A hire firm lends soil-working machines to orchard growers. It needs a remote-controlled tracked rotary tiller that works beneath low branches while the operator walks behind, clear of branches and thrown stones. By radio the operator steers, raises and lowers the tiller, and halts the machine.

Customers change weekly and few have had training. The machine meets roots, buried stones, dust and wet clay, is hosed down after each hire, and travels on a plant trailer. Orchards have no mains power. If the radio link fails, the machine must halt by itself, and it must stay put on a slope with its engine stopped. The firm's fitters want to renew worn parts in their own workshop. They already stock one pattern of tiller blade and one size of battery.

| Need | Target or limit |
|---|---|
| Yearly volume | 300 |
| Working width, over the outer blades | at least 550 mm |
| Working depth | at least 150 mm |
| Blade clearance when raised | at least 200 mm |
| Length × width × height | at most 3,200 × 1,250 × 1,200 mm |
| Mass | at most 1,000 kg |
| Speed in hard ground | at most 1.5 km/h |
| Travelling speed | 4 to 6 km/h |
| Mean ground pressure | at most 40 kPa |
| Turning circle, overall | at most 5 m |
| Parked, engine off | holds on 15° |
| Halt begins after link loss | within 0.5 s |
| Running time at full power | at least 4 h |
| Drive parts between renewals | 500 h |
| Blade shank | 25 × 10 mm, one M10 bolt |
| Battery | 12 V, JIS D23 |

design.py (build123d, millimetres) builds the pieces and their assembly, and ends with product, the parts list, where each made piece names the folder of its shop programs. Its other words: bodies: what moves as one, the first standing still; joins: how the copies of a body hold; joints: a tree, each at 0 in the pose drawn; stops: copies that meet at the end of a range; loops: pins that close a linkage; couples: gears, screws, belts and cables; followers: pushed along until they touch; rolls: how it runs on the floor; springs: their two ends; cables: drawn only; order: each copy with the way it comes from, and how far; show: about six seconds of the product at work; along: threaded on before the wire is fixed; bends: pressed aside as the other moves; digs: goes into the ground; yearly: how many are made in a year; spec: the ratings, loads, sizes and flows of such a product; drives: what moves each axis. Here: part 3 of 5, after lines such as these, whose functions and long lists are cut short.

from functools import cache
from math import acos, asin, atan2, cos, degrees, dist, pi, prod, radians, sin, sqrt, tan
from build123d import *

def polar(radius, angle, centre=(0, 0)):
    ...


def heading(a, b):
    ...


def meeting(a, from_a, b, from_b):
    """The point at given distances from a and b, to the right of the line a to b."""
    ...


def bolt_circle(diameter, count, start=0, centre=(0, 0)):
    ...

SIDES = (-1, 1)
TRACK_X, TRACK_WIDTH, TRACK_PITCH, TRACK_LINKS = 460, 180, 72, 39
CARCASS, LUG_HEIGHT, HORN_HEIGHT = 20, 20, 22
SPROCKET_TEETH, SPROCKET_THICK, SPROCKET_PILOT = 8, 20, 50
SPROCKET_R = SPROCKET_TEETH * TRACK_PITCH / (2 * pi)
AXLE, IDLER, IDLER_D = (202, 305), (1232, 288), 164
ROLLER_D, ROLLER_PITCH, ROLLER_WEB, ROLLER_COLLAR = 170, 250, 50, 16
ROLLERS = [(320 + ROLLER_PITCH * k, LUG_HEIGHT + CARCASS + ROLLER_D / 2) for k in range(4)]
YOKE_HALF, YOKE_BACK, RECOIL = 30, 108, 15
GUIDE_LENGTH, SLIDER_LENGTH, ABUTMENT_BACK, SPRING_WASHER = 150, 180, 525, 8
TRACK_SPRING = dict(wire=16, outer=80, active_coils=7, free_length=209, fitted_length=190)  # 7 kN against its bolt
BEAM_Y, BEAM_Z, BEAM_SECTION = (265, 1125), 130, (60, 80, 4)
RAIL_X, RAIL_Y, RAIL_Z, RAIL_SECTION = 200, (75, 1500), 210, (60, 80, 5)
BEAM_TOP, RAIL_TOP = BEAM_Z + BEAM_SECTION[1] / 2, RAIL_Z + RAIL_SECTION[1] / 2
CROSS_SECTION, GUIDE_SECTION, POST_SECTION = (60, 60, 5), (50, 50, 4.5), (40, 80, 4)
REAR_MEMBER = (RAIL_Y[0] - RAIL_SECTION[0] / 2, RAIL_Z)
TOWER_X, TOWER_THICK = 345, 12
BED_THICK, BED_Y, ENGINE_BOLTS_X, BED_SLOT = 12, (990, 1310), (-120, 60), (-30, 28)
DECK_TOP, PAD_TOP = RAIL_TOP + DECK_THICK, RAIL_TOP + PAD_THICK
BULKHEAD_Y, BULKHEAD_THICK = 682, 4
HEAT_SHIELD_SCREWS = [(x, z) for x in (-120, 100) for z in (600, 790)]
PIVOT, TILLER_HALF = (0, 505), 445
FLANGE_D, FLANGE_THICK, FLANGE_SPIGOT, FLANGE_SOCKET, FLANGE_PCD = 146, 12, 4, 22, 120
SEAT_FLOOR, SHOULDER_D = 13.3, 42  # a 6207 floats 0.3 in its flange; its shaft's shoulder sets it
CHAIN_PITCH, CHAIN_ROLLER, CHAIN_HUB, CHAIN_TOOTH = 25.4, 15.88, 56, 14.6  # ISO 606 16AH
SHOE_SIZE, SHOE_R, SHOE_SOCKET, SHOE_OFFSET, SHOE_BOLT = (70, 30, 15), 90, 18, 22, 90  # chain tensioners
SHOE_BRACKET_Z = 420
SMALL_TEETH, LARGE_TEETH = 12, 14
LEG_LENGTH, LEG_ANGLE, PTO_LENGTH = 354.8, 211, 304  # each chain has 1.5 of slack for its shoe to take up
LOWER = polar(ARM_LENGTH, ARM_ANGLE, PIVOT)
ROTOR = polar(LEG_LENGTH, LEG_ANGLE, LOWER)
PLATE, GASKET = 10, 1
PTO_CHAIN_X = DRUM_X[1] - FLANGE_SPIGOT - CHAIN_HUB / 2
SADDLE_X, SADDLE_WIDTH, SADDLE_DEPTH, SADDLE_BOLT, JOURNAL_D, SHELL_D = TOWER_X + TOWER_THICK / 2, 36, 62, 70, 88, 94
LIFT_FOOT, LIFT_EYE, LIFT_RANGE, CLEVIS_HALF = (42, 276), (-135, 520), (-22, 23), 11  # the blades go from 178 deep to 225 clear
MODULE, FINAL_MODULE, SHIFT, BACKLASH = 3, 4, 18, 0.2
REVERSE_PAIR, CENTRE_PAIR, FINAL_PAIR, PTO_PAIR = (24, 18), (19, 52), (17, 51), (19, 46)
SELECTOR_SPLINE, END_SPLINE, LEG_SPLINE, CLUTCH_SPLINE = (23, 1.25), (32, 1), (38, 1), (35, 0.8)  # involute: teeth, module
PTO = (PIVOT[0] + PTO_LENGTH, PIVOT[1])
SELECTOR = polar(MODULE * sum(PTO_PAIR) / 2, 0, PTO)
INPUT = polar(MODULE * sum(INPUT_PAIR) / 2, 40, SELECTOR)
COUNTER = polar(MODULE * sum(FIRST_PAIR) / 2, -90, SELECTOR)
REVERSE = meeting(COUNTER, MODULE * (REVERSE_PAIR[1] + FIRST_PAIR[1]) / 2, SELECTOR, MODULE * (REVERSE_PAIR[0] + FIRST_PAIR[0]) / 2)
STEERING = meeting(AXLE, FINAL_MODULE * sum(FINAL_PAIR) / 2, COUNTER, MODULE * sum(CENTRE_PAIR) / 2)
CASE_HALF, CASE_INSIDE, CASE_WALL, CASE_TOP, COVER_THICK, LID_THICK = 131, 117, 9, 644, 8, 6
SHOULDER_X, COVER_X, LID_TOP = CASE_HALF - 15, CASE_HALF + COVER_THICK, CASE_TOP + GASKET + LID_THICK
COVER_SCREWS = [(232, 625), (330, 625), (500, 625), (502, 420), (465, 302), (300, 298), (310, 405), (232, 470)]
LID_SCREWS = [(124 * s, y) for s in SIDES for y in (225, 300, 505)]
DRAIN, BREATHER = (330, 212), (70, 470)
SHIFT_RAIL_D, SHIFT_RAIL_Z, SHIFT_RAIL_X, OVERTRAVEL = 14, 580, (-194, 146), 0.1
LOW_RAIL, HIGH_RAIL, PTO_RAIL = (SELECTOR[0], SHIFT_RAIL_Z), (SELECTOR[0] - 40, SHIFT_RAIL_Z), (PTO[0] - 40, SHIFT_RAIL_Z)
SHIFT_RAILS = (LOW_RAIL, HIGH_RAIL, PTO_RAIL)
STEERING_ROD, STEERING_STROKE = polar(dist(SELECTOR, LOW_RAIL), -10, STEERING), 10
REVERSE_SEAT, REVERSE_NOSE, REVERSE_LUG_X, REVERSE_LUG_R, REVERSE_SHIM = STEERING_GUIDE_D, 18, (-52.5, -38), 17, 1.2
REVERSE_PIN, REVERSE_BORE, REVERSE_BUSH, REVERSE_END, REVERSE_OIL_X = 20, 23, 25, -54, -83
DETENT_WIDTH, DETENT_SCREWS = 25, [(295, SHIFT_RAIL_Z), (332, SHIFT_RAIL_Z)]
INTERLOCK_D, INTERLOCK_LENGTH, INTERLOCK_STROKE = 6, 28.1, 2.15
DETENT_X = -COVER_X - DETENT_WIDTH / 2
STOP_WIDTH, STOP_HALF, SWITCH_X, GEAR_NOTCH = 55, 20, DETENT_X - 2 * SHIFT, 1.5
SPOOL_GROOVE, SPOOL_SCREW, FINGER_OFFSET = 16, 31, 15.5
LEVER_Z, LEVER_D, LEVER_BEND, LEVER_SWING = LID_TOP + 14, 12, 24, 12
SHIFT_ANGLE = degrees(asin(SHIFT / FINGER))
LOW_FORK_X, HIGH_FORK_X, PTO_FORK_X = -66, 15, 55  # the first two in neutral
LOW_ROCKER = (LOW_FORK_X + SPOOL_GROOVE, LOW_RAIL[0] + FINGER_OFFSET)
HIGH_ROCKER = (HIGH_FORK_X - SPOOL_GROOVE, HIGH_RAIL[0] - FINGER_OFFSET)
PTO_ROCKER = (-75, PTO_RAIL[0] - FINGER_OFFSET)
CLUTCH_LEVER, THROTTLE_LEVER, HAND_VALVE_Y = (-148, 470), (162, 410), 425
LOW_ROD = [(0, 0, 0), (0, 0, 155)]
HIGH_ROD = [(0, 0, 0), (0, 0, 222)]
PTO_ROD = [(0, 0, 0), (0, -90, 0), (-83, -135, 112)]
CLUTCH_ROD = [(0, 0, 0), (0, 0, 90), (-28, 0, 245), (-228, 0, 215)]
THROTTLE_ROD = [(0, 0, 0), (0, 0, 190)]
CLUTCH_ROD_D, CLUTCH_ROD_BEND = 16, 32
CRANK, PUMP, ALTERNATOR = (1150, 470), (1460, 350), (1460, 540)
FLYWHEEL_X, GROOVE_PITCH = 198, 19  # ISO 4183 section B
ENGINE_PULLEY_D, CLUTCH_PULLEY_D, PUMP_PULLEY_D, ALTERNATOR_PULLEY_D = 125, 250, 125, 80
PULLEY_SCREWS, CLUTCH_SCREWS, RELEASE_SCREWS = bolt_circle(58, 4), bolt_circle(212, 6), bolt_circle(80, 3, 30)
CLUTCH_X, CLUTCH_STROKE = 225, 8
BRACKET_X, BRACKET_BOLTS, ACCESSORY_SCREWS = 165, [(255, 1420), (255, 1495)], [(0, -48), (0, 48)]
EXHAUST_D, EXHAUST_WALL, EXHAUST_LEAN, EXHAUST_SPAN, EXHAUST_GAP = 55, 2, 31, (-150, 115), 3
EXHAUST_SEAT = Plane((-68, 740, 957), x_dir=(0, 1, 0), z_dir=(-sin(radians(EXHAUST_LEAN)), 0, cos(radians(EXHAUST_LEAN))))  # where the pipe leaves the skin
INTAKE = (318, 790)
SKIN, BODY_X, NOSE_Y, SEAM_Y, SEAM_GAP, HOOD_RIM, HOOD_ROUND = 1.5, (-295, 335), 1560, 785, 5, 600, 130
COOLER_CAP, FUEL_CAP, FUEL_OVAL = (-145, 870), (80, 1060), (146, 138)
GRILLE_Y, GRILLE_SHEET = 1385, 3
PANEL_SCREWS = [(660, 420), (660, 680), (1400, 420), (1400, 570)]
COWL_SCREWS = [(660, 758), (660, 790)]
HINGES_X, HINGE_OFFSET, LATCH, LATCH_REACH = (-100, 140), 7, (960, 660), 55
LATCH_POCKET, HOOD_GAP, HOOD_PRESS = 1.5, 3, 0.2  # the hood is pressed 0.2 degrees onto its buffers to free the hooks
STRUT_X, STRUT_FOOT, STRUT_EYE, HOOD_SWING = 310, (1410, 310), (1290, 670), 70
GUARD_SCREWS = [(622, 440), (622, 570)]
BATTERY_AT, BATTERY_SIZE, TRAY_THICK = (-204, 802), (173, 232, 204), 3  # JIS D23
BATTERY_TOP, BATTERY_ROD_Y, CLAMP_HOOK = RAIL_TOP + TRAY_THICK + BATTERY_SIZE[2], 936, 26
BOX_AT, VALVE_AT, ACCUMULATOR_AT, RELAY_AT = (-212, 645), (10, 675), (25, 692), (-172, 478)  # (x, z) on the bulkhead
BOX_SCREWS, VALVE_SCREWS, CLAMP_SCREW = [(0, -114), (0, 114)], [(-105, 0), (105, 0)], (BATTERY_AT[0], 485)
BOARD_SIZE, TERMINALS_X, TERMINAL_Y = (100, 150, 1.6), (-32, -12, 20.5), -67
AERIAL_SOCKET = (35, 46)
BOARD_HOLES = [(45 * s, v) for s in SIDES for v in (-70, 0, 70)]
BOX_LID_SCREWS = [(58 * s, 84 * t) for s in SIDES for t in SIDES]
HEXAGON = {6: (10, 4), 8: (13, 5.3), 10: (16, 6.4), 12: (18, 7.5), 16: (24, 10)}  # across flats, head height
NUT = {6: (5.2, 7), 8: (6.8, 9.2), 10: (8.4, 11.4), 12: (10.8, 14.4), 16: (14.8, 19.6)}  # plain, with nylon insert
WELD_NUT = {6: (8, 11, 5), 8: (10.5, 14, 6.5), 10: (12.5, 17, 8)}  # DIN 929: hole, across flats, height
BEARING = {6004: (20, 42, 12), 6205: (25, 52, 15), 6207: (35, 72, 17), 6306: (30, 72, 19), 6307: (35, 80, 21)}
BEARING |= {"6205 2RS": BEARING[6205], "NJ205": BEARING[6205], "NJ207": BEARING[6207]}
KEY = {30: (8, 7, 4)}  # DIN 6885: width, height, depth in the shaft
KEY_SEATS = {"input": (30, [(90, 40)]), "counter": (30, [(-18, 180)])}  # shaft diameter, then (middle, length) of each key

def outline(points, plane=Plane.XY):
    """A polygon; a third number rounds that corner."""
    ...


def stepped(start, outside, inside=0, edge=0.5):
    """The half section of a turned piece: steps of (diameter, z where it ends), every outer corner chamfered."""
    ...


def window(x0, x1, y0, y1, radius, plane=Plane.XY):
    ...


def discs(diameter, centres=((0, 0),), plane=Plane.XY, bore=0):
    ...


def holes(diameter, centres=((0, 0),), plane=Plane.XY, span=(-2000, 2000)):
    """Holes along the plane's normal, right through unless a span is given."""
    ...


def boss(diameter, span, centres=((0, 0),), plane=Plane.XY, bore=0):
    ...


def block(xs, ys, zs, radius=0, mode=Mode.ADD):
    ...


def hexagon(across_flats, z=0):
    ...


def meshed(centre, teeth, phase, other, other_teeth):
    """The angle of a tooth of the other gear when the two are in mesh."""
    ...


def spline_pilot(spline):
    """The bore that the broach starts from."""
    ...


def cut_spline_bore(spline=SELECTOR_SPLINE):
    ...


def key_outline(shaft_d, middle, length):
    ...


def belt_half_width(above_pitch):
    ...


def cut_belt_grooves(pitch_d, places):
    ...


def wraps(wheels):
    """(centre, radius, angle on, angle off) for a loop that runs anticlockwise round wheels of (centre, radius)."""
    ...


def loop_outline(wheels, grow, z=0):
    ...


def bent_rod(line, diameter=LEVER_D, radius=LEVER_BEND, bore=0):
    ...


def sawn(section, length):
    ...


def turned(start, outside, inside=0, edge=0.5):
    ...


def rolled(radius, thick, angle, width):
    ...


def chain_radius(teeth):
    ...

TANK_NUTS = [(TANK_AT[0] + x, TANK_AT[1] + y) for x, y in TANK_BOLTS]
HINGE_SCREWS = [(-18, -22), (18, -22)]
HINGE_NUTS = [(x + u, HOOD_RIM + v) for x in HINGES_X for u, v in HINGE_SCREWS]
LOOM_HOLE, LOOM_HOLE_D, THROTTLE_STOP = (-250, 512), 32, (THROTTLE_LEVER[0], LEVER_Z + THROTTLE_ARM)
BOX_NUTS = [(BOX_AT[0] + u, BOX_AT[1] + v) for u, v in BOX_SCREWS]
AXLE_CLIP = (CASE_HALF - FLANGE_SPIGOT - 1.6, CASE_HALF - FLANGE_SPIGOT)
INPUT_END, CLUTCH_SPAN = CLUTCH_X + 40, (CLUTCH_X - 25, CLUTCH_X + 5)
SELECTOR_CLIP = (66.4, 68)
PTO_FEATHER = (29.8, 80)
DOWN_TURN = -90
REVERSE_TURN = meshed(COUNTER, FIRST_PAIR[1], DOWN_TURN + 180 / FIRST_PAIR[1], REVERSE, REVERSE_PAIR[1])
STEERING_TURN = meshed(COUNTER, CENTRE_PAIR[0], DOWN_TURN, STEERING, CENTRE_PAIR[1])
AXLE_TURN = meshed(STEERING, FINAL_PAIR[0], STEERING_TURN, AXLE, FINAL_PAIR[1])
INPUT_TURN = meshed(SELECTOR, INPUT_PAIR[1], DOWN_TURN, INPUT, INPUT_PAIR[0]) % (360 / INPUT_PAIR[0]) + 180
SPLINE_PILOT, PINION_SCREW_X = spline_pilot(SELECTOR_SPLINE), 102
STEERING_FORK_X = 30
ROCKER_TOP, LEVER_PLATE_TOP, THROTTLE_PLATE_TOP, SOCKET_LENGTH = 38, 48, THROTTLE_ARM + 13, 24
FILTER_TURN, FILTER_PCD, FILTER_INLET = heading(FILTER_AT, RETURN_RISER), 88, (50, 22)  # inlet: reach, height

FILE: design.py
def make_relay_board():
    width, height, thick = BOARD_SIZE
    with BuildPart() as board:
        block((-width / 2, width / 2), (-height / 2, height / 2), (0, thick))
        holes(3.2, BOARD_HOLES)
    return board.part


# ---------------------------------------------------------------- standard parts

def bolt(d, length):
    with BuildPart() as screw:
        extrude(hexagon(HEXAGON[d][0]), HEXAGON[d][1])
        boss(d, (-length, 0))
    return screw.part


def cap_screw(d, length):
    head, socket = {3: (5.5, 2.5), 4: (7, 3), 6: (10, 5), 8: (13, 6), 10: (16, 8)}[d]
    with BuildPart() as screw:
        revolve(stepped(-length, [(d, 0), (head, d)], edge=0.3), Axis.Z)
        extrude(hexagon(socket, d), -d / 2, mode=Mode.SUBTRACT)
    return screw.part


def set_screw(d, length):
    with BuildPart() as screw:
        revolve(stepped(-length, [(d, 0)], edge=0.6), Axis.Z)
        extrude(hexagon(d / 2), -d / 2, mode=Mode.SUBTRACT)
    return screw.part


def nut(d, locking=True):
    with BuildPart() as part:
        extrude(hexagon(HEXAGON[d][0]), NUT[d][0])
        if locking:
            boss(0.94 * HEXAGON[d][0], NUT[d])
        holes(d)
    return part.part


def weld_nut(d):
    hole_d, across_flats, height = WELD_NUT[d]
    with BuildPart() as part:
        extrude(hexagon(across_flats), height)
        boss(hole_d - 0.2, (-0.7, 0))
        holes(d)
    return part.part


def ring(bore, outside, width):
    return sawn(discs(outside, bore=bore), width)


def race_d(number):
    bore, outside, _ = BEARING[number]
    return bore + 0.32 * (outside - bore)


def inner_ring(number):
    return ring(BEARING[number][0], race_d(number), BEARING[number][2])


def outer_ring(number):
    """With the balls and the two recessed seals."""
    _, outside, width = BEARING[number]
    low, lip, high = race_d(number) / 2 + 0.02, outside / 2 - 3, outside / 2
    with BuildPart() as part:
        revolve(outline([(low, 0.3), (lip, 0.3), (lip, 0), (high, 0), (high, width), (lip, width), (lip, width - 0.3), (low, width - 0.3)], Plane.XZ), Axis.Z)
    return part.part


def lip_seal(shaft, outside, width):
    return turned(0, [(outside, width)], [(shaft, 2), (outside - 5, width)], 0)


def end_cap(outside):
    return turned(-8, [(outside + 0.3, 0)], [(outside - 6, -2), (0, 0)])


def key(shaft_d, length):
    return sawn(key_outline(shaft_d, 0, length), KEY[shaft_d][1])


def circlip(groove_d):
    return rolled(groove_d / 2, 4.5, 320, 1.5)


def make_pivot_shell():
    """The grease nipple's tip enters its hole and keeps it from turning."""
    with BuildPart() as shell:
        boss(SHELL_D, (0, SADDLE_WIDTH), bore=JOURNAL_D)
        split(bisect_by=Plane.XZ, keep=Keep.BOTTOM)
        holes(6.2, [(0, SADDLE_WIDTH / 2)], Plane.XZ)
    return shell.part


def plug(d, length, across_flats, cap=None):
    with BuildPart() as part:
        boss(d, (-length, 0))
        extrude(hexagon(across_flats), 6)
        if cap:
            boss(cap[0], (6, cap[1]))
    return part.part


def make_cable_adjuster():
    with BuildPart() as adjuster:
        add(plug(10, 16, 14))
        holes(5.5)
    return adjuster.part


def make_filler_cap():
    return turned(-25, [(31, 0), (44, 10), (56, 32)], edge=2)


def make_ball_knob():
    with BuildPart() as knob:
        Sphere(22.5)
        split(bisect_by=Plane.XY.offset(-19))
        holes(LEVER_D, span=(-30, 1))
    return knob.part


GRIP_STRETCH = 1.03


def make_hand_grip():
    return turned(-145, [(34, -139), (28, -3), (33, 5)], [(CLUTCH_ROD_D / GRIP_STRETCH, 0), (0, 5)], 2)


def make_throttle_grip():
    return turned(-70, [(22, -25), (32, 8)], [(LEVER_D / GRIP_STRETCH, 0), (0, 8)], 3)


def panel_unit(hole_d, head_d, height, depth):
    """A gauge, switch or lamp with its bezel on z = 0."""
    return turned(-depth, [(hole_d + 0.4, 0), (head_d, height)], edge=1)


def make_gauge():
    with BuildPart() as gauge:
        extrude(outline([(-29, -34, 5), (29, -34, 5), (33, 48, 30), (-33, 48, 30)]), 14)
        boss(52.4, (-24, 0))
        holes(48, [(0, 12)], span=(12, 14))
    return gauge.part


def make_key_switch():
    with BuildPart() as switch:
        add(panel_unit(22, 30, 6, 28))
        block((-12, 12), (-2, 2), (6, 30))
    return switch.part


def make_stop_button():
    return turned(-40, [(22.4, 0), (29, 12), (36, 22)], edge=2)


def hinge_leaf(way):
    """The pin lies along x; the upper leaf has the pin and the middle knuckle."""
    with BuildPart() as leaf:
        block((-30, 30), (-HINGE_OFFSET, 3 - HINGE_OFFSET), sorted((way * 8, way * 34)))
        for span in [(-14.8, 14.8)] if way > 0 else [(-30, -15), (15, 30)]:
            boss(12, span, plane=Plane.YZ)
            block(span, (-5.5, -2.5), sorted((0, way * 12)))
        if way > 0:
            boss(6, (-30, 30), plane=Plane.YZ)
        else:
            holes(6.1, plane=Plane.YZ)
            holes(6.6, HINGE_SCREWS, Plane.XZ)
    return leaf.part


PLUNGER_BALL = SHIFT_RAIL_D / 2 - GEAR_NOTCH + 3


def make_plunger_body():
    with BuildPart() as body:
        revolve(stepped(-0.5, [(10, 18.5)], [(6.1, 6), (0, 18.5)], 0), Axis.Z)
        extrude(hexagon(5, 18.5), -4, mode=Mode.SUBTRACT)
    return body.part


def make_plunger_ball():
    with BuildPart() as ball:
        Sphere(3)
        boss(6, (0, 4))
    return ball.part


SWITCH_LENGTH = 30


def make_neutral_switch():
    with BuildPart() as body:
        revolve(stepped(-SWITCH_LENGTH, [(17, 0), (12, 10)], [(0, 3), (6.1, 10)]), Axis.Z)
        extrude(hexagon(19), -8)
    return body.part


def lever_boot(lean):
    """A bellows from the lid to the lever's rod, as it stands with the lever at that lean; the origin is the pivot."""
    foot, neck = LID_TOP - LEVER_Z, 0.9 * LEVER_D / 2 + 2  # the neck is stretched onto the rod
    folds = [(30, foot, 0), (30, 14, 0), (23, 22, 0.4), (27, 29, 0.7), (19, 37, 1), (21, 43, 1), (neck, 52, 1), (neck, 62, 1)]
    with BuildPart() as boot:
        boss(70, (foot, foot + 2), bore=58)
        for inset, mode in ((0, Mode.ADD), (2, Mode.SUBTRACT)):
            loft([discs(2 * (r - inset), plane=Plane(Rot(0, lean * share, 0) * Pos(0, 0, z))) for r, z, share in folds], ruled=True, mode=mode)
    return boot.part


def make_hood_buffer():
    """Lies over a side panel's top edge, flush with its outer face."""
    with BuildPart() as buffer:
        block((-40, 40), (-14, 0.5), (-8, 0))
        block((-40, 40), (-14, -HOOD_GAP), (-SKIN, 0), mode=Mode.SUBTRACT)
    return buffer.part


# ---------------------------------------------------------------- tracks, chains and belts

TRACK_WHEELS = [(AXLE, SPROCKET_R), *((c, (ROLLER_D + CARCASS) / 2) for c in (ROLLERS[0], ROLLERS[-1])), (IDLER, (IDLER_D + CARCASS) / 2)]


def along_track(links):
    """The place on the pitch line so many links from where it runs onto the sprocket; +x points outward."""
    arcs, runs = wraps(TRACK_WHEELS), []
    for (c, r, on, off), (next_c, next_r, _, _) in zip(arcs, arcs[1:] + arcs[:1]):
        runs.append((c, r, on, radians(off - on) * r, dist(polar(r, off, c), polar(next_r, off, next_c))))
    left = links / TRACK_LINKS * sum(arc + straight for *_, arc, straight in runs)
    for c, r, on, arc, straight in runs:
        if left <= arc + straight:
            angle = on + degrees(min(left, arc) / r)
            return Location(polar(max(left - arc, 0), angle + 90, polar(r, angle, c)), angle)
        left -= arc + straight


def make_track():
    half = CARCASS / 2
    first = (AXLE_TURN - wraps(TRACK_WHEELS)[0][2]) * SPROCKET_TEETH / 360
    cores, windows = ([along_track(k + (first + shift) % 1) for k in range(TRACK_LINKS)] for shift in (0.5, 0))
    def at_each(places, points, z):
        face = outline(points, Plane.XY.offset(z)).face()
        return Sketch([face.moved(at) for at in places])
    with BuildPart() as track:
        with BuildSketch(Plane.XY.offset(-TRACK_WIDTH / 2)):
            add(loop_outline(TRACK_WHEELS, half))
            add(at_each(cores, [(half - 4, -19), (half + LUG_HEIGHT, -10), (half + LUG_HEIGHT, 10), (half - 4, 19)], 0))
            add(loop_outline(TRACK_WHEELS, -half), mode=Mode.SUBTRACT)
        extrude(amount=TRACK_WIDTH)
        horn = [(2 - half, -13), (2 - half, 13), (-half - HORN_HEIGHT, 7), (-half - HORN_HEIGHT, -7)]
        extrude(Sketch([*at_each(cores, horn, 14).faces(), *at_each(cores, horn, -37).faces()]), 23)
        extrude(at_each(windows, [(-half - 4, -19), (half + 2, -15), (half + 2, 15), (-half - 4, 19)], -13), 26, mode=Mode.SUBTRACT)
    return track.part


def chain_rollers(a, a_teeth, a_turn, b, b_teeth):
    """The centres of a chain's rollers, and the angle of a seat of its driven sprocket. The shoe bends the slack strand inward."""
    (_, ra, a_on, a_off), (_, rb, b_on, b_off) = wraps([(a, chain_radius(a_teeth)), (b, chain_radius(b_teeth))])
    on_a, on_b = (a_off - a_on) * a_teeth / 360, (b_off - b_on) * b_teeth / 360
    leaves, lands = polar(rb, b_off, b), polar(ra, a_on, a)
    tight = dist(leaves, lands) / CHAIN_PITCH
    links = round(on_a + on_b + 2 * tight)
    slack = links - on_a - on_b - tight
    to_shoe = slack * CHAIN_PITCH / 2 + SHOE_OFFSET
    shoe = meeting(lands, to_shoe, leaves, slack * CHAIN_PITCH - to_shoe)
    def roller(n):
        if n < on_a:
            return polar(ra, a_on + n * 360 / a_teeth, a)
        if n < on_a + tight:
            return polar((n - on_a) * CHAIN_PITCH, a_off + 90, polar(ra, a_off, a))
        if n < links - slack:
            return polar(rb, b_on + (n - on_a - tight) * 360 / b_teeth, b)
        if n < links - to_shoe / CHAIN_PITCH:
            return polar((n + slack - links) * CHAIN_PITCH, heading(leaves, shoe), leaves)
        return polar((links - n) * CHAIN_PITCH, heading(lands, shoe), lands)
    first = (a_turn - a_on) * a_teeth / 360 % 1
    return [roller(first + k) for k in range(links)], b_on + (first - on_a - tight) % 1 * 360 / b_teeth


def shoe_crown(a, b, rollers):
    """How far from the line of centres a shoe's crown stands when it touches the slack strand."""
    reach = SHOE_R + CHAIN_ROLLER / 2
    beside_line = [polar(dist(a, p), heading(a, p) - heading(a, b), (-dist(a, b) / 2 - SHOE_OFFSET, 0)) for p in rollers]
    return max(v + sqrt(reach**2 - u**2) for u, v in beside_line if abs(u) < SHOE_SIZE[0] / 2) - SHOE_R


PTO_WHEEL_TURN = meshed(SELECTOR, PTO_PAIR[0], DOWN_TURN, PTO, PTO_PAIR[1])
PTO_WHEEL_TURN = 30 + (PTO_WHEEL_TURN - 30) % (360 / PTO_PAIR[1])
PTO_TURN = PTO_WHEEL_TURN + 60
PTO_ROLLERS, UPPER_TURN = chain_rollers(PTO, SMALL_TEETH, PTO_TURN, PIVOT, SMALL_TEETH)
SIDE_ROLLERS, LOWER_TURN = chain_rollers(PIVOT, SMALL_TEETH, UPPER_TURN, LOWER, LARGE_TEETH)
LEG_ROLLERS, ROTOR_TURN = chain_rollers(LOWER, SMALL_TEETH, LOWER_TURN, ROTOR, SMALL_TEETH)


def chain(rollers):
    """Rollers between two rows of waisted plates."""
    edges = {s: [] for s in SIDES}
    for before, here, after in zip(rollers[-1:] + rollers, rollers, rollers[1:] + rollers[:1]):
        for s in SIDES:
            waist = polar(dist(here, after) / 2, heading(here, after), here)
            edges[s] += [polar(12, heading(before, after) + 90 * s, here), polar(9, heading(here, after) + 90 * s, waist)]
    plates = Face(Wire.make_polygon(edges[-1]), [Wire.make_polygon(edges[1])])
    with BuildPart() as loop:
        extrude(Sketch([plates.moved(Pos(0, 0, z)) for z in (-16, 7.9)]), 8.1, dir=(0, 0, 1))
        boss(CHAIN_ROLLER, (-7.9, 7.9), rollers)
    return loop.part


def v_belt(other, pitch_d):
    wheels = [(CRANK, ENGINE_PULLEY_D / 2), (other, pitch_d / 2)]
    top, bottom = belt_half_width(3.5), belt_half_width(-7.5)
    with BuildPart() as belt:
        extrude(loop_outline(wheels, 3.5, -top), 2 * top)
        flanks = [loop_outline(wheels, h, z) for h, z in ((3.4, -top), (-7.5, -bottom), (-7.5, bottom), (3.4, top))]
        loft(flanks, ruled=True, mode=Mode.SUBTRACT)
    return belt.part



ENGINE_FOOT = RAIL_TOP + BED_THICK
ENGINE_BOLTS = [(x, y) for y in BED_Y for x in ENGINE_BOLTS_X]


def make_engine_block():
    with BuildPart() as engine:
        block((-150, 90), (950, 1350), (ENGINE_FOOT, ENGINE_FOOT + 35))
        block((-135, 100), (945, 1365), (ENGINE_FOOT + 20, 640), 25)
        block((-105, 70), (780, 960), (375, 620), 15)
        block((-112, 78), (660, 790), (380, 560), 12)
        block((-90, 55), (565, 670), (405, 535), 25)
        extrude(outline([(1000, 330, 50), (1330, 330, 50), (1350, 600, 70), (1060, 620, 70)], Plane.YZ.offset(-130)), -95)
        boss(70, (-245, -220), [(1230, 530)], Plane.YZ)
        boss(50, (-1060, -960), [(-180, 545)], Plane.XZ)
        boss(150, (95, 114), [CRANK], Plane.YZ)
        holes(70.1, [CRANK], Plane.YZ, (-110, 200))
        holes(16, ENGINE_BOLTS, span=(ENGINE_FOOT, ENGINE_FOOT + 28))
    return engine.part


def make_flywheel():
    with BuildPart() as wheel:
        revolve(outline([(0, -110), (35, -110), (35, 114.3), (60, 114.3), (60, 120), (208, 120), (208, FLYWHEEL_X - 4, 4), (155, FLYWHEEL_X - 4), (145, 150), (75, 150),
                         (66, FLYWHEEL_X), (14.97, FLYWHEEL_X), (14.97, FLYWHEEL_X + 10), (0, FLYWHEEL_X + 10)], Plane.XZ), Axis.Z)
        holes(45, bolt_circle(220, 3))
        holes(10, PULLEY_SCREWS, span=(FLYWHEEL_X - 20, FLYWHEEL_X))
    return wheel.part


def make_fuel_tank():
    with BuildPart() as tank:
        block((-190, 190), (1020, 1375), (690, 850), 40)
        block((-100, 70), (1060, 1330), (640, 700))
        boss(60, (820, 895), [FUEL_CAP])
        boss(85, (895, 915), [FUEL_CAP])
    return tank.part


def make_cooler():
    with BuildPart() as cooler:
        block((-215, 110), (845, 1005), (640, 800), 10)
        block((-80, 45), (850, 935), (620, 645))
        boss(42, (795, 870), [COOLER_CAP])
        boss(62, (870, 888), [COOLER_CAP])
        boss(140, (-255, -210), [(920, 720)], Plane.YZ, 130)
        boss(60, (-260, -210), [(920, 720)], Plane.YZ)
    return cooler.part


def make_silencer():
    (y, z), (knee, mouth) = (778, 680), (EXHAUST_SEAT.offset(EXHAUST_SPAN[0] - back).origin for back in (55, 0))
    outlet = [(knee.X, y, z), tuple(knee), tuple(mouth)]
    with BuildPart() as silencer:
        boss(100, (-110, 90), [(y, z)], Plane.YZ)
        boss(46, (560, z), [(-20, y - 23)])
        add(bent_rod(outlet, EXHAUST_D, 60))
        add(bent_rod(outlet, EXHAUST_D - 2 * EXHAUST_WALL, 60), mode=Mode.SUBTRACT)
    return silencer.part


def make_exhaust_clamp():
    with BuildPart() as band:
        boss(EXHAUST_D + 5, (-25, 25))
        block((0, EXHAUST_D / 2 + 22), (-8, 8), (-25, 25))
        boss(13, (-14, 15), [(EXHAUST_D / 2 + 12, 12 * s) for s in SIDES], Plane.XZ)
        holes(EXHAUST_D)
    return band.part


def make_grommet():
    return turned(-2, [(LOOM_HOLE_D + 6, 0), (LOOM_HOLE_D, BULKHEAD_THICK), (LOOM_HOLE_D + 6, BULKHEAD_THICK + 2)], LOOM_HOLE_D - 5)


def make_air_cleaner():
    with BuildPart() as cleaner:
        revolve(stepped(715, [(120, 775), (132, 785), (124, 845), (60, 960)], edge=4), Axis.Z)
        add(bent_rod([(-50, 0, 810), (-175, -30, 810), (-175, -30, 515), (78 - INTAKE[0], -30, 515)], 46, 45))
    return cleaner.part


def make_intake_cap():
    with BuildPart() as cap:
        revolve(outline([(30, 925), (48, 925), (52, 942), (78, 946, 5), (80, 996), (92, 998), (92, 1008, 4), (50, 1020, 60), (0, 1022), (0, 960), (30, 960)], Plane.XZ), Axis.Z)
    return cap.part


def make_starter():
    with BuildPart() as starter:
        boss(95, (-80, 112), [(897.5, 322)], Plane.YZ)
        boss(44, (-10, 100), [(838, 325)], Plane.YZ)
        block((20, 70), (915, 945), (310, 345))
    return starter.part


def make_fuel_solenoid():
    return turned(0, [(36, 50), (12, 58)], edge=2)

def accessory(diameter, length):
    """The body of the pump or the alternator, which bolts to the bracket's inner face."""
    with BuildPart() as body:
        revolve(stepped(BRACKET_X - length, [(diameter, BRACKET_X - 14)], edge=5), Axis.Z)
        extrude(window(-32, 32, -62, 62, 20, Plane.XY.offset(BRACKET_X)), -14)
        holes(17.1, span=(BRACKET_X - 60, BRACKET_X))
        holes(8, ACCESSORY_SCREWS, span=(BRACKET_X - 14, BRACKET_X))
    return body.part


def accessory_pulley(pitch_d, x):
    with BuildPart() as pulley:
        revolve(stepped(BRACKET_X - 60, [(17, x - 9.3), (pitch_d + 7, x + 9.3)]), Axis.Z)
        cut_belt_grooves(pitch_d, [x])
    return pulley.part


def make_clutch_cover():
    with BuildPart() as cover:
        revolve(stepped(CLUTCH_X - 28, [(192, CLUTCH_X - 4), (230, CLUTCH_X)], [(110.1, CLUTCH_X - 8), (184, CLUTCH_X)], 1), Axis.Z)
        holes(8.5, CLUTCH_SCREWS)
    return cover.part


def make_clutch_disc():
    with BuildPart() as disc:
        revolve(stepped(CLUTCH_X - 24, [(44, CLUTCH_X - 8), (180, CLUTCH_X)], spline_pilot(CLUTCH_SPLINE)), Axis.Z)
        cut_spline_bore(CLUTCH_SPLINE)
    return disc.part


RELEASE_FLANGE = COVER_X + 9


def make_release_cylinder():
    with BuildPart() as body:
        revolve(stepped(COVER_X, [(94, RELEASE_FLANGE), (66, COVER_X + 42)], [(36, COVER_X + 15), (56.1, COVER_X + 42)]), Axis.Z)
        holes(6.6, RELEASE_SCREWS)
    return body.part


def make_release_bearing():
    return turned(COVER_X + 15, [(56, COVER_X + 44), (70, CLUTCH_X - 28)], 50)


def make_brake():
    """Backing plate, the two shoes, and the cylinder whose disc springs spread them until oil draws them in."""
    face = TOWER_X + TOWER_THICK
    with BuildPart() as brake:
        boss(129.4, (face + 9, face + 34), bore=108)
        block((-70, 70), (-14, 14), (face, face + 40), mode=Mode.SUBTRACT)
        boss(FLANGE_D, (face, face + 9), bore=48)
        boss(26, (-34, 34), [(40, face + 20)], Plane.XZ)
        holes(10, bolt_circle(FLANGE_PCD, 6), span=(face, face + 12))
    return brake.part


def make_small_cylinder():
    """Screws in by its M24 x 1.5 nose."""
    with BuildPart() as body:
        revolve(stepped(-COVER_THICK, [(24, 0), (40, 62)], edge=1), Axis.Z)
        extrude(hexagon(41, 2), 14)
        holes(SHIFT_RAIL_D, span=(-10, 45))
    return body.part


LIFT_LENGTH, LIFT_BARREL, LIFT_FLOOR, LIFT_PORTS = dist(LIFT_FOOT, LIFT_EYE), 162, 34, (44, 137)


def cylinder_eye(z):
    boss(40, (-CLEVIS_HALF + 0.5, CLEVIS_HALF - 0.5), [(0, z)], Plane.YZ)
    holes(20, [(0, z)], Plane.YZ)


def make_lift_barrel():
    with BuildPart() as barrel:
        revolve(stepped(14, [(20, 24), (60, LIFT_BARREL)], [(0, LIFT_FLOOR), (28.1, LIFT_BARREL)], 2), Axis.Z)
        boss(20, (-42, 0), [(0, z) for z in LIFT_PORTS], Plane.YZ)
        holes(28.1, span=(LIFT_FLOOR, LIFT_BARREL))
        cylinder_eye(0)
    return barrel.part


def make_lift_rod():
    with BuildPart() as rod:
        revolve(stepped(79, [(28, LIFT_LENGTH - 60), (20, LIFT_LENGTH - 14)]), Axis.Z)
        cylinder_eye(LIFT_LENGTH)
    return rod.part


STRUT_LENGTH, STRUT_STUD = dist(STRUT_FOOT, STRUT_EYE), BODY_X[1] - SKIN - GRILLE_SHEET - STRUT_X


def strut_end(z):
    boss(16, (-4.9, 4.9), [(0, z)], Plane.YZ)
    holes(8.1, [(0, z)], Plane.YZ)


def make_strut_barrel():
    with BuildPart() as barrel:
        revolve(stepped(5, [(8, 20), (18, 300)], [(0, 40), (8.1, 300)]), Axis.Z)
        strut_end(0)
    return barrel.part


def make_strut_rod():
    with BuildPart() as rod:
        boss(8, (60, STRUT_LENGTH - 5))
        strut_end(STRUT_LENGTH)
    return rod.part


def make_strut_stud():
    with BuildPart() as mount:  # a ball stud
        revolve(stepped(-7, [(12, -5), (8, 5), (16, STRUT_STUD)]), Axis.Z)
        holes(8, span=(STRUT_STUD - 14, STRUT_STUD))
    return mount.part


VALVE_COILS, PRESSURE_SWITCH, VALVE_DEPTH = [-80 + 32 * k for k in range(6)], 107, 50
ACCUMULATOR_PORT = (ACCUMULATOR_AT[0] - VALVE_AT[0], ACCUMULATOR_AT[1] - VALVE_AT[1])


def make_valve_block():
    with BuildPart() as valves:
        block((-118, 118), (-35, 35), (0, VALVE_DEPTH))
        boss(30, (-90, -35), [(x, VALVE_DEPTH / 2) for x in VALVE_COILS], Plane.XZ)
        boss(20, (-90, -35), [(PRESSURE_SWITCH, VALVE_DEPTH / 2)], Plane.XZ)
        holes(8, VALVE_SCREWS, span=(0, 16))
        holes(14, [ACCUMULATOR_PORT], span=(VALVE_DEPTH - 15, VALVE_DEPTH))
    return valves.part


def make_accumulator():
    with BuildPart() as vessel:
        revolve(outline([(0, -12), (7, -12), (7, 12), (37, 12, 25), (37, 100, 25), (0, 100)], Plane.XZ), Axis.Z)
        extrude(hexagon(22), 13)
    return vessel.part


def make_return_filter():
    """Hangs in the tank from its flange; the element comes out under the screw cap."""
    reach, height = FILTER_INLET
    with BuildPart() as housing:
        revolve(stepped(-150, [(20, -90), (59, 0), (70, 38), (60, 48)], edge=1), Axis.Z)
        extrude(window(-12, 12, -FILTER_PCD / 2 - 9, FILTER_PCD / 2 + 9, 8), 6)
        boss(24, (0, reach), [(0, height)], Plane.YZ)
        holes(6.6, bolt_circle(FILTER_PCD, 2, 90))
        holes(12, [(0, height)], Plane.YZ, (0, reach))
        holes(14, span=(-150, height + 8))
    return housing.part


def make_starter_relay():
    with BuildPart() as relay:
        block((-15, 15), (-43, -13), (0, 30), 2)
        extrude(window(-8, 8, -20, 8, 4), 2)
        holes(6.5)
    return relay.part


AERIAL_STUD = 14


def make_aerial():
    """A quarter wave at 433 MHz; the cowl is its ground plane."""
    return turned(-AERIAL_STUD, [(10.4, 0), (16, 12), (3, 173)])


def make_battery():
    width, length, height = BATTERY_SIZE
    with BuildPart() as battery:
        block((-width / 2, width / 2), (-length / 2, length / 2), (0, height), 5)
        boss(17, (height, height + 21), [(-55, s * 85) for s in SIDES])
    return battery.part


BOX_DEPTH, BOARD_LIFT, BOX_GLANDS = 52, 10, [(-38, 32), (0, 32), (38, 32)]
AERIAL_GLAND = (AERIAL_SOCKET[0], 32)


def make_control_box():
    with BuildPart() as box:
        extrude(window(-65, 65, -91, 91, 6), BOX_DEPTH)
        extrude(window(-62, 62, -88, 88, 3, Plane.XY.offset(3)), BOX_DEPTH, mode=Mode.SUBTRACT)
        extrude(window(-15, 15, -123, 123, 6), 3)
        boss(11, (0, BOX_DEPTH), BOX_LID_SCREWS)
        boss(7, (0, BOARD_LIFT), BOARD_HOLES)
        holes(3, BOARD_HOLES, span=(2, BOARD_LIFT))
        holes(4, BOX_LID_SCREWS, span=(BOX_DEPTH - 12, BOX_DEPTH))
        holes(6.6, BOX_SCREWS)
        boss(22, (90, 104), BOX_GLANDS, Plane.XZ)
        holes(14, BOX_GLANDS, Plane.XZ, (85, 110))
        boss(15, (-102, -90), [AERIAL_GLAND], Plane.XZ)
        holes(5, [AERIAL_GLAND], Plane.XZ, (-110, -85))
    return box.part


def make_control_box_lid():
    with BuildPart() as lid:
        extrude(window(-65, 65, -91, 91, 6), 3)
        holes(4.5, BOX_LID_SCREWS)
    return lid.part


# ---------------------------------------------------------------- where each copy goes, and in which order

PLACES, BODIES, JOINS = {}, {"chassis": []}, []
UP, DOWN, FRONT, REAR, LEFT, RIGHT = (0, 0, 1), (0, 0, -1), (0, 1, 0), (0, -1, 0), (-1, 0, 0), (1, 0, 0)
HAND = {-1: "left", 1: "right"}
HOME = Location()


def across(x=0, centre=(0, 0), turn=0, side=1):
    """A piece's z axis across the machine, toward that side; its x axis turned from +y toward +z."""
    return Plane((side * x, *centre), x_dir=(0, *polar(1, turn)), z_dir=(side, 0, 0)).location


def facing(point, way):
    return Plane(point, x_dir=FRONT if way[0] else RIGHT, z_dir=way).location


def axis_of(at, sign=1):
    return tuple(round(v, 6) for v in at.z_axis.direction * sign)


def sideways(distance, angle):
    return 0, *polar(distance, angle)


def place(piece, at, body="chassis", **joins):
    """Adds a copy and its joins (weld=..., press=...), and gives its name."""
    PLACES.setdefault(piece, []).append(at)
    name = f"{piece}-{len(PLACES[piece])}"
    BODIES.setdefault(body, []).append(name)
    for how, others in joins.items():
        JOINS.extend([name, other, how] for other in ([others] if isinstance(others, str) else others))
    return name


def copies(piece, shape):
    return [at * shape for at in PLACES[piece]]


class Steps(list):
    """The order of assembly of the machine or of one group."""

    def put(self, names, way=None, travel=150, **more):
        step = {"put": [names] if isinstance(names, str) else names, **more}
        self.append({**step, "from": way, "travel": travel} if way else step)
        return names

    def fit(self, piece, at, way=None, travel=150, body="chassis", path=None, **joins):
        return self.put(place(piece, at, body, **joins), way, travel, **({"path": path} if path else {}))

    def mount(self, name, group, way=None, travel=150, **more):
        self.append({"group": name, "steps": group})
        self.put(f"@{name}", way, travel, **more)

    def screw(self, piece, face, points=((0, 0),), body="chassis", nut_behind=None):
        """Screws at points of a face, one after another: with lock nuts where the grip is given, else with thread locker."""
        size, length = piece.split()[-1].split("x")
        for point in points:
            self.fit(piece, face * Pos(*point), axis_of(face), int(length) + 1, body)
            if nut_behind:
                self.fit(f"Lock nut {size}", face * Pos(*point, -nut_behind) * Rot(180, 0, 0), axis_of(face, -1), int(length) - nut_behind + 1, body)

    def weld_nuts(self, d, points, way, sheet):
        for point in points:
            self.fit(f"Weld nut M{d}", facing(point, way), way, 20, weld=sheet)

    def bearing(self, number, at, housing, housing_body, shaft, shaft_body, travel=60):
        rings = [place(f"Bearing {number} outer", at, housing_body, press=housing), place(f"Bearing {number} inner", at, shaft_body, press=shaft)]
        return self.put(rings, axis_of(at), travel)

    def key(self, shaft, at, body):
        shaft_d, [(middle, length)] = KEY_SEATS[shaft]
        return self.fit(f"Key {KEY[shaft_d][0]}x{length}", at * Pos(0, 0, middle), tuple(at.x_axis.direction), 6, body)

    def end_bolt(self, hub_face, body):
        self.fit("Axle washer", hub_face, axis_of(hub_face), 150, body)
        self.screw("Bolt M12x25", hub_face * Pos(0, 0, 5), body=body)


GUIDE_FRONT = IDLER[0] - YOKE_BACK - RECOIL
SLIDER_BACK, ABUTMENT_Y = IDLER[0] - YOKE_BACK - SLIDER_LENGTH, IDLER[0] - ABUTMENT_BACK
SPRING_SEATS = (ABUTMENT_Y + SPRING_WASHER, ABUTMENT_Y + SPRING_WASHER + TRACK_SPRING["fitted_length"])


def flank_nuts(s, sheet, thick, left, right):
    for side, x, points in zip(SIDES, BODY_X, (left, right)):
        s.weld_nuts(6, [(x - side * (SKIN + thick), *point) for point in points], (-side, 0, 0), sheet)


def weld_bulkhead(rails):
    s, front = Steps(), BULKHEAD_Y + BULKHEAD_THICK
    wall = s.fit("Bulkhead", HOME, weld=rails)
    flank_nuts(s, wall, BULKHEAD_THICK, PANEL_SCREWS[:2] + COWL_SCREWS, PANEL_SCREWS[:2] + GUARD_SCREWS)
    s.weld_nuts(6, [(x, front, z) for x, z in (*BOX_NUTS, RELAY_AT)], FRONT, wall)
    s.weld_nuts(8, [(x, front, z) for x, z in HEAT_SHIELD_SCREWS], FRONT, wall)
    s.weld_nuts(10, [(THROTTLE_STOP[0], front, THROTTLE_STOP[1])], FRONT, wall)
    s.weld_nuts(8, [(CLAMP_SCREW[0], BULKHEAD_Y, CLAMP_SCREW[1])], REAR, wall)
    return s


def weld_nose(rails):
    s = Steps()
    deck = s.fit("Front deck", Pos(0, 0, RAIL_TOP), weld=rails)
    for d, points in ((8, TANK_NUTS), (10, BRACKET_BOLTS)):
        s.weld_nuts(d, [(*point, RAIL_TOP) for point in points], DOWN, deck)
    grille = s.fit("Grille", HOME, UP, weld=deck)
    flank_nuts(s, grille, GRILLE_SHEET, PANEL_SCREWS[2:], PANEL_SCREWS[2:])
    s.weld_nuts(6, [(x, NOSE_Y - GRILLE_SHEET, z) for x, z in HINGE_NUTS], REAR, grille)
    return s


def weld_frame():
    """MIG-welded in a jig, then drilled and painted."""
    s = Steps()
    rear = s.fit("Rear member", across(TOWER_THICK - TOWER_X, REAR_MEMBER))
    rails = [s.fit("Frame rail", facing((side * RAIL_X, RAIL_Y[0], RAIL_Z), FRONT), FRONT, weld=rear) for side in SIDES]
    members = [s.fit("Cross member", across(BEAM_SECTION[0] / 2 - TRACK_X, (y + ROLLER_PITCH / 2, BEAM_TOP - CROSS_SECTION[1] / 2)), DOWN, weld=rails) for y, _ in ROLLERS[::2]]
    for side, rail in zip(SIDES, rails):
        out, x = (side, 0, 0), side * TRACK_X
        s.fit("Tower pad", across(TOWER_X - TOWER_THICK, REAR_MEMBER, side=side), out, weld=rear)
        s.fit("Lift lug", across(side * (CLEVIS_HALF + PLATE / 2) - PLATE / 2, LIFT_FOOT), UP, weld=rear)
        s.fit("Gearbox pad", Pos(side * RAIL_X, 0, RAIL_TOP), UP, weld=rail)
        bored = Steps()
        beam = bored.fit("Track beam", facing((x, BEAM_Y[0], BEAM_Z), FRONT), weld=members)
        for centre in ROLLERS:
            bored.fit("Roller hub", across(x, centre), out, weld=beam)
        s.mount(f"{HAND[side]} beam with its hubs bored", bored, out)
        post = s.fit("Guide post", Pos(x, GUIDE_FRONT - GUIDE_LENGTH / 2, BEAM_TOP), UP, weld=beam)
        s.fit("Idler guide", facing((x, GUIDE_FRONT, IDLER[1]), REAR), UP, weld=post)
        abutment = s.fit("Spring abutment", facing((x, ABUTMENT_Y, IDLER[1]), REAR), UP, weld=beam)
        s.fit("Abutment gusset", across(x - PLATE / 2, (ABUTMENT_Y - 12, BEAM_TOP)), UP, weld=[beam, abutment])
    for y in BED_Y:
        s.fit("Engine bed", Pos(0, y, RAIL_TOP), UP, weld=rails)
    s.mount("bulkhead", weld_bulkhead(rails), UP)
    tray = s.fit("Battery tray", facing((BATTERY_AT[0], BATTERY_ROD_Y, RAIL_TOP), REAR), UP, weld=rails[0])
    s.weld_nuts(8, [(BATTERY_AT[0], BATTERY_ROD_Y, RAIL_TOP + TRAY_THICK)], UP, tray)
    seat = (PTO_CHAIN_X, PTO_LENGTH / 2 - SHOE_OFFSET, SHOE_BRACKET_Z)
    s.weld_nuts(10, [seat], UP, s.fit("Shoe bracket", Pos(seat), UP, weld=rails[1]))
    s.mount("nose", weld_nose(rails), UP)
    return s


LIFT_OUT = (0, 0, 600)


def build_axle(side):
    s, body, out = Steps(), f"{HAND[side]} sprocket", (side, 0, 0)
    inner_face, outer_face, shaft_at = across(CASE_HALF, AXLE, side=side), across(-TOWER_X, AXLE, side=-side), across(0, AXLE, AXLE_TURN, side)
    tube = s.fit("Axle tube", inner_face * Pos(0, 0, FLANGE_SOCKET))
    flanges = [s.fit("Tube flange", face, axis_of(face, -1), weld=tube) for face in (inner_face, outer_face)]
    fit_seal(s, outer_face, flanges[1], "chassis", SHOULDER_D)
    shaft = s.fit("Half axle", shaft_at, out, 450, body)
    for face, flange in zip((inner_face, outer_face), flanges):
        fit_flange_bearing(s, face, flange, "chassis", shaft, body, 200)
    s.fit("Axle circlip", shaft_at * Pos(0, 0, AXLE_CLIP[1] - 1.5), (-side, 0, 0), 120, body, snap=shaft)
    return s


def fit_seal(s, face, flange, body, shaft_d=35):
    s.fit(f"Seal {shaft_d}x62", face * Pos(0, 0, FLANGE_SOCKET - 8), axis_of(face, -1), 100, body, press=flange)


def fit_flange_bearing(s, face, flange, body, shaft, shaft_body, travel=30, number=6207):
    s.bearing(number, face * Pos(0, 0, BEARING[number][2] - FLANGE_SPIGOT) * Rot(180, 0, 0), flange, body, shaft, shaft_body, travel)


def bolt_flange(s, face, piece, body="chassis", nut_behind=None):
    s.screw(piece, face * Pos(0, 0, FLANGE_THICK), bolt_circle(FLANGE_PCD, 6), body, nut_behind)


def fit_case_bearings(s, centre, shaft, body, right=6205):
    for side, number in zip(SIDES, (6205, right)):
        s.bearing(number, across(CASE_HALF - BEARING[number][2], centre, side=side), "Gear case-1", "chassis", shaft, body, 200)


def lock_spool(s, spool_at, body):
    s.screw("Set screw M8x12", spool_at * Pos(SHIFT_RAIL_D / 2 - 0.03 + 12, 0, SPOOL_SCREW) * Rot(0, 90, 0), body=body)


def fit_fork(s, piece, x, rail, shaft, body, side=1, detour=()):
    """Welds a fork to its spool and drops it into the groove; gives the spool's place."""
    group, spool_at = Steps(), across(side * x, rail, 90, side)
    spool = group.fit("Fork spool", spool_at, body=body)
    group.fit(piece, across(x, rail, heading(rail, shaft)), (-side, 0, 0), 30, body, weld=spool)
    s.mount(body, group, path=[sideways(36, heading(shaft, rail)), *detour, LIFT_OUT])
    return spool_at


def by_slack_strand(x, a, b, distance):
    """A place on the axis of a chain's tensioner, at a distance from the line of centres; z points outward."""
    return across(x, a, heading(a, b)) * Pos(dist(a, b) / 2 + SHOE_OFFSET, distance) * Rot(-90, 0, 0)


def fit_chain(s, piece, x, a, b, rollers, wall, body, way_out=((200, 0, 0),)):
    """The bolt, its lock nut on the outside of the wall, the shoe on its tip, and then the chain."""
    crown = shoe_crown(a, b, rollers)
    head, adjuster = by_slack_strand(x, a, b, crown + SHOE_SIZE[1] - SHOE_SOCKET + SHOE_BOLT), Steps()
    adjuster.fit(f"Bolt M10x{SHOE_BOLT}", head, body=body)
    adjuster.fit("Nut M10", by_slack_strand(x, a, b, wall), axis_of(head, -1), SHOE_BOLT, body)
    s.mount(f"{piece.lower()} adjuster", adjuster, path=[axis_of(head, SHOE_BOLT / 2), *way_out])
    s.fit("Chain shoe", by_slack_strand(x, a, b, crown) * Rot(90, 0, 0), body=body, path=[axis_of(head, -SHOE_SOCKET - 2), *way_out])
    s.put(place(piece, across(x), body), in_place="wound")


def mount_keyed(s, piece, seats, at, body, way=RIGHT, travel=500):
    """Pushes a shaft in with its key already seated."""
    keyed = Steps()
    shaft = keyed.fit(piece, at, body=body)
    keyed.key(seats, at, body)
    s.mount(f"keyed {piece.lower()}", keyed, way, travel)
    return shaft


RAIL_SHIFTS = (0, -SHIFT, SHIFT)  # as it stands: second gear, PTO in
INTERLOCK_AT = (DETENT_X, (LOW_RAIL[0] + HIGH_RAIL[0] + INTERLOCK_STROKE) / 2, SHIFT_RAIL_Z)


def build_gearbox():
    """Gears go in from above, shafts from the side. Covers, flanges and screws that enter the oil take liquid sealant."""
    s = Steps()
    case = s.fit("Gear case", HOME)
    for side, past_lug in zip(SIDES, ([(37, 0, 0)], [])):
        s.fit("Final wheel", across(0, AXLE, AXLE_TURN, side), body=f"{HAND[side]} sprocket", path=[*past_lug, (0, 160, 0), LIFT_OUT])
    s.fit("Distance sleeve", across(0, AXLE), body="left sprocket", path=[(0, 160, 0), LIFT_OUT])
    for side in SIDES:
        s.mount(f"{HAND[side]} axle", build_axle(side), (side, 0, 0))
        bolt_flange(s, across(CASE_HALF, AXLE, side=side), "Bolt M10x25")

    body, at = "steering shaft", across(0, STEERING, STEERING_TURN)
    wheel = s.fit("Centre wheel", at, UP, 600, body)
    for side in SIDES:
        at_side = across(0, STEERING, STEERING_TURN, side)
        s.fit("Steering pinion", at_side, body=f"{HAND[side]} dogs", path=[(side * STEERING_STROKE, 0, 0), sideways(30, heading(AXLE, STEERING)), LIFT_OUT])
        s.fit("Steering spring", at_side * Pos(0, 0, 73), UP, 600, body)
        s.fit("Spring seat", at_side * Pos(0, 0, SHOULDER_X - 3), UP, 600, body)
    shaft = s.fit("Steering shaft", at, RIGHT, 500, body, press=wheel)
    s.fit("Steering sleeve", at, LEFT, 500, body)
    fit_case_bearings(s, STEERING, shaft, body)
    past_lug = [(0, 0, 70), (0, -30, 0)]
    steering_spools = [fit_fork(s, "Steering fork", side * STEERING_FORK_X, STEERING_ROD, STEERING, f"{HAND[side]} steering", side, past_lug) for side in SIDES]
    for side, spool_at in zip(SIDES, steering_spools):
        s.fit("Steering guide", across(0, STEERING_ROD, side=side), (side, 0, 0), 400, press=case)
        s.fit("Nut M10", across(7 - STEERING_FORK_X, STEERING_ROD, side=-side), UP, 600, f"{HAND[side]} steering")
        s.fit("Steering rod", across(STEERING_FORK_X - 7, STEERING_ROD, side=side), (side, 0, 0), 400, f"{HAND[side]} steering")
        lock_spool(s, spool_at, f"{HAND[side]} steering")

    body, at = "countershaft", across(0, COUNTER, DOWN_TURN)
    s.fit("Centre pinion", at, body=body, path=[sideways(25, heading(STEERING, COUNTER)), LIFT_OUT])
    for piece, x in (("Second wheel", 0), ("Counter spacer", -72), ("First wheel", 0), ("Counter spacer", 12), ("Third wheel", 0), ("Counter spacer", 79)):
        s.fit(piece, at * Pos(0, 0, x), UP, 600, body)
    fit_case_bearings(s, COUNTER, mount_keyed(s, "Countershaft", "counter", at, body), body)

    idler, body = Steps(), "reverse idler"
    gear = idler.fit("Reverse idler", across(0, REVERSE, REVERSE_TURN), body=body)
    for x, way in ((-SHOULDER_X, LEFT), (REVERSE_END - REVERSE_BUSH, RIGHT)):
        idler.fit("Reverse bush", across(x, REVERSE), way, 30, body, press=gear)
    s.mount("bushed idler", idler, path=[sideways(8, heading(COUNTER, REVERSE)), LIFT_OUT])
    s.fit("Reverse shim", across(REVERSE_LUG_X[0] - REVERSE_SHIM, REVERSE), UP, 600)
    s.fit("Reverse pin", across(0, REVERSE), LEFT, 300, press=case)

    body, at = "selector", across(0, SELECTOR, DOWN_TURN)
    s.fit("Low slider", at, UP, 600, "low slider")
    s.fit("High slider", at * Pos(0, 0, -SHIFT), UP, 600, "high slider")
    s.fit("Input wheel", at, UP, 600, body)
    s.fit("PTO pinion", at, UP, 600, body)
    shaft = s.fit("Selector shaft", at, RIGHT, 500, body)
    s.fit("Circlip", across(SELECTOR_CLIP[1] - 1.5, SELECTOR, -70), UP, 600, body, snap=shaft)  # spread and slid along the spline as the shaft goes in
    fit_case_bearings(s, SELECTOR, shaft, body, "NJ205")

    body, at = "input", across(0, INPUT, INPUT_TURN)
    s.fit("Input pinion", at, body=body, path=[sideways(20, heading(SELECTOR, INPUT)), LIFT_OUT])
    fit_case_bearings(s, INPUT, mount_keyed(s, "Input shaft", "input", at, body), body, 6306)
    s.screw("Set screw M8x10", at * Pos(0, -15 - 10, PINION_SCREW_X) * Rot(90, 0, 0), body=body)

    body, at = "pto", across(0, PTO, PTO_TURN)
    s.fit("PTO wheel", across(0, PTO, PTO_WHEEL_TURN), body="pto wheel", path=[(0, -10, 0), LIFT_OUT])
    s.fit("Thrust ring", at, body=body, path=[(-10, 0, 0), LIFT_OUT])
    sleeve = s.fit("Dog sleeve", at, body="dog sleeve", path=[(-SHIFT, 0, 0), LIFT_OUT])
    shaft = s.fit("PTO shaft", at, RIGHT, 500, body)
    s.put(place("Key 8x80", at * Pos(0, 0, PTO_FEATHER[0]), body, press=shaft), tuple(at.x_axis.direction), 200, aside={sleeve: (-90, 0, 0)})
    fit_case_bearings(s, PTO, shaft, body, "NJ207")

    spools = {"low rail": [fit_fork(s, "Short fork", LOW_FORK_X, LOW_RAIL, SELECTOR, "low rail")],
              "high rail": [fit_fork(s, "Long fork", HIGH_FORK_X - SHIFT, HIGH_RAIL, SELECTOR, "high rail", -1)],
              "pto rail": [fit_fork(s, "Long fork", PTO_FORK_X, PTO_RAIL, PTO, "pto rail", -1), across(PTO_ROCKER[0] - SPOOL_GROOVE, PTO_RAIL, 90)]}
    s.fit("Fork spool", spools["pto rail"][1], UP, 600, "pto rail")

    for side, piece in zip(SIDES, ("Left cover", "Right cover")):
        cover = Steps()
        plate = cover.fit(piece, HOME)
        cover.fit("Cover foot", Pos(0, 0, PAD_TOP + COVER_THICK / 2) * Rot(0, 90 - 90 * side, 0), (side, 0, 0), weld=plate)
        for rail in SHIFT_RAILS * (side > 0):
            cover.fit("Rail thimble", across(CASE_HALF, rail), RIGHT, weld=plate)
        s.mount(piece.lower(), cover, (side, 0, 0), 400)
        s.screw("Bolt M8x20", across(COVER_X, side=side), [(y, side * z) for y, z in COVER_SCREWS[1 + side:]])
        cylinder_at = across(COVER_X, STEERING_ROD, side=side)
        s.put([place("Steering cylinder", cylinder_at), place("Steering piston", cylinder_at, f"{HAND[side]} steering")], (side, 0, 0), 300)
    s.fit("Seal 30x50", across(CASE_HALF + 0.5, INPUT), RIGHT, 200, press="Right cover-1")
    s.fit("Seal 35x50", across(CASE_HALF + 0.5, PTO), RIGHT, 200, press="Right cover-1")
    s.fit("Drain plug", across(CASE_HALF, DRAIN, side=-1), LEFT, 300)
    s.fit("Detent block", across(-COVER_X - DETENT_WIDTH), LEFT, 300)
    low, high, pto = (place("Shift rail", across(shift, rail), body) for body, rail, shift in zip(spools, SHIFT_RAILS, RAIL_SHIFTS))
    s.put([high, pto], LEFT, 500)
    pin = s.fit("Interlock pin", facing(INTERLOCK_AT, FRONT), FRONT, 200, "interlock")
    s.put(low, LEFT, 500, aside={high: (SHIFT, 0, 0), pin: (0, -INTERLOCK_STROKE, 0)})
    s.fit("Stop block", across(-COVER_X - DETENT_WIDTH), LEFT, 300)
    s.screw("Bolt M8x100", across(COVER_X + DETENT_WIDTH + STOP_WIDTH, side=-1), [(y, -z) for y, z in DETENT_SCREWS])
    for body, places in spools.items():
        for spool_at in places:
            lock_spool(s, spool_at, body)
    for name, (y, z), shift in zip(("low", "high", "pto"), SHIFT_RAILS, RAIL_SHIFTS):
        at = Pos(DETENT_X, y, z + PLUNGER_BALL)
        s.put([place("Plunger body", at), place("Plunger ball", at, f"{name} detent")], UP)
        ball = facing((SWITCH_X, y, z - PLUNGER_BALL - (0 if shift else GEAR_NOTCH)), DOWN)
        s.put([place("Neutral switch", Pos(SWITCH_X, y, z - STOP_HALF)), place("Neutral switch ball", ball, f"{name} switch")], path=[(0, 0, -20), (-400, 0, 0)])

    s.fit("Chain sprocket", across(PTO_CHAIN_X, PTO, PTO_TURN), RIGHT, 300, "pto")
    s.end_bolt(across(PTO_CHAIN_X + CHAIN_HUB / 2, PTO), "pto")
    s.put([place("Release cylinder", across(0, INPUT)), place("Release bearing", across(0, INPUT), "clutch")], RIGHT, 300)
    s.screw("Cap screw M6x16", across(RELEASE_FLANGE, INPUT), RELEASE_SCREWS)
    s.mount("clutch in its pulley", build_clutch(), RIGHT, 300)
    s.fit("Pulley washer", across(INPUT_END, INPUT), RIGHT, 200, "input")
    s.screw("Bolt M10x25", across(INPUT_END + 5, INPUT), body="input")
    s.mount("lid with levers", build_lid(), UP, 300)
    s.screw("Bolt M6x16", Pos(0, 0, LID_TOP), LID_SCREWS)
    return s


def build_clutch():
    s, at, body = Steps(), across(0, INPUT), "clutch pulley"
    pulley = s.fit("Clutch pulley", at, body=body)
    s.bearing("6205 2RS", across(-CLUTCH_X - 20, INPUT, side=-1), pulley, body, "Input shaft-1", "input")
    s.fit("Pulley spacer", across(CLUTCH_X + 20, INPUT), RIGHT, body="input")
    s.bearing("6205 2RS", across(CLUTCH_X + 25, INPUT), pulley, body, "Input shaft-1", "input")
    s.fit("Clutch disc", across(0, INPUT, INPUT_TURN), LEFT, body="input")
    s.put([place("Clutch cover", at, body), place("Clutch diaphragm", across(CLUTCH_X - 28, INPUT), "diaphragm")], LEFT)
    s.screw("Bolt M8x16", across(4 - CLUTCH_X, INPUT, side=-1), CLUTCH_SCREWS, body)
    return s


def rod_end(at, line):
    return at * Plane(line[-1], z_dir=Vector(line[-1]) - Vector(line[-2])).location


SHIFT_LEVERS = [  # body, rod, its line, pivot, lean, where the rod starts on the rocker
    ("low lever", "Low lever", LOW_ROD, LOW_ROCKER, 0, (0, 0, ROCKER_TOP)),
    ("high lever", "High lever", HIGH_ROD, HIGH_ROCKER, SHIFT_ANGLE, (0, 0, ROCKER_TOP)),
    ("pto lever", "PTO lever", PTO_ROD, PTO_ROCKER, 0, (0, -PLATE / 2, 29))]
HAND_LEVERS = [  # body, rod, its line, where it starts, plate, grip
    ("clutch lever", "Clutch lever", CLUTCH_ROD, (*CLUTCH_LEVER, LEVER_Z + LEVER_PLATE_TOP), "Lever plate", "Hand grip"),
    ("throttle", "Throttle lever", THROTTLE_ROD, (*THROTTLE_LEVER, LEVER_Z + THROTTLE_PLATE_TOP), "Throttle plate", "Throttle grip")]
SOCKETS = {"PTO lever": ("Lever socket", Rot(90, 0, 0)), "Clutch lever": ("Clutch socket", HOME)}


def weld_rod(s, rod, at, body, plate):
    """A straight lever is welded on; a cranked one gets a socket."""
    piece, turn = SOCKETS.get(rod, (rod, HOME))
    s.fit(piece, at * turn, axis_of(at * turn), 50, body, weld=plate)


def socket_rod(s, rod, at, body):
    if rod in SOCKETS:
        socket_at = at * SOCKETS[rod][1]
        s.fit(rod, at, axis_of(socket_at), 200, body)
        s.fit("Cap screw M6x16", socket_at * Pos(-12, 0, SOCKET_LENGTH / 2) * Rot(0, -90, 0), body=body, path=[(-17, 0, 0), (0, 0, -15), (-400, 0, 0)])
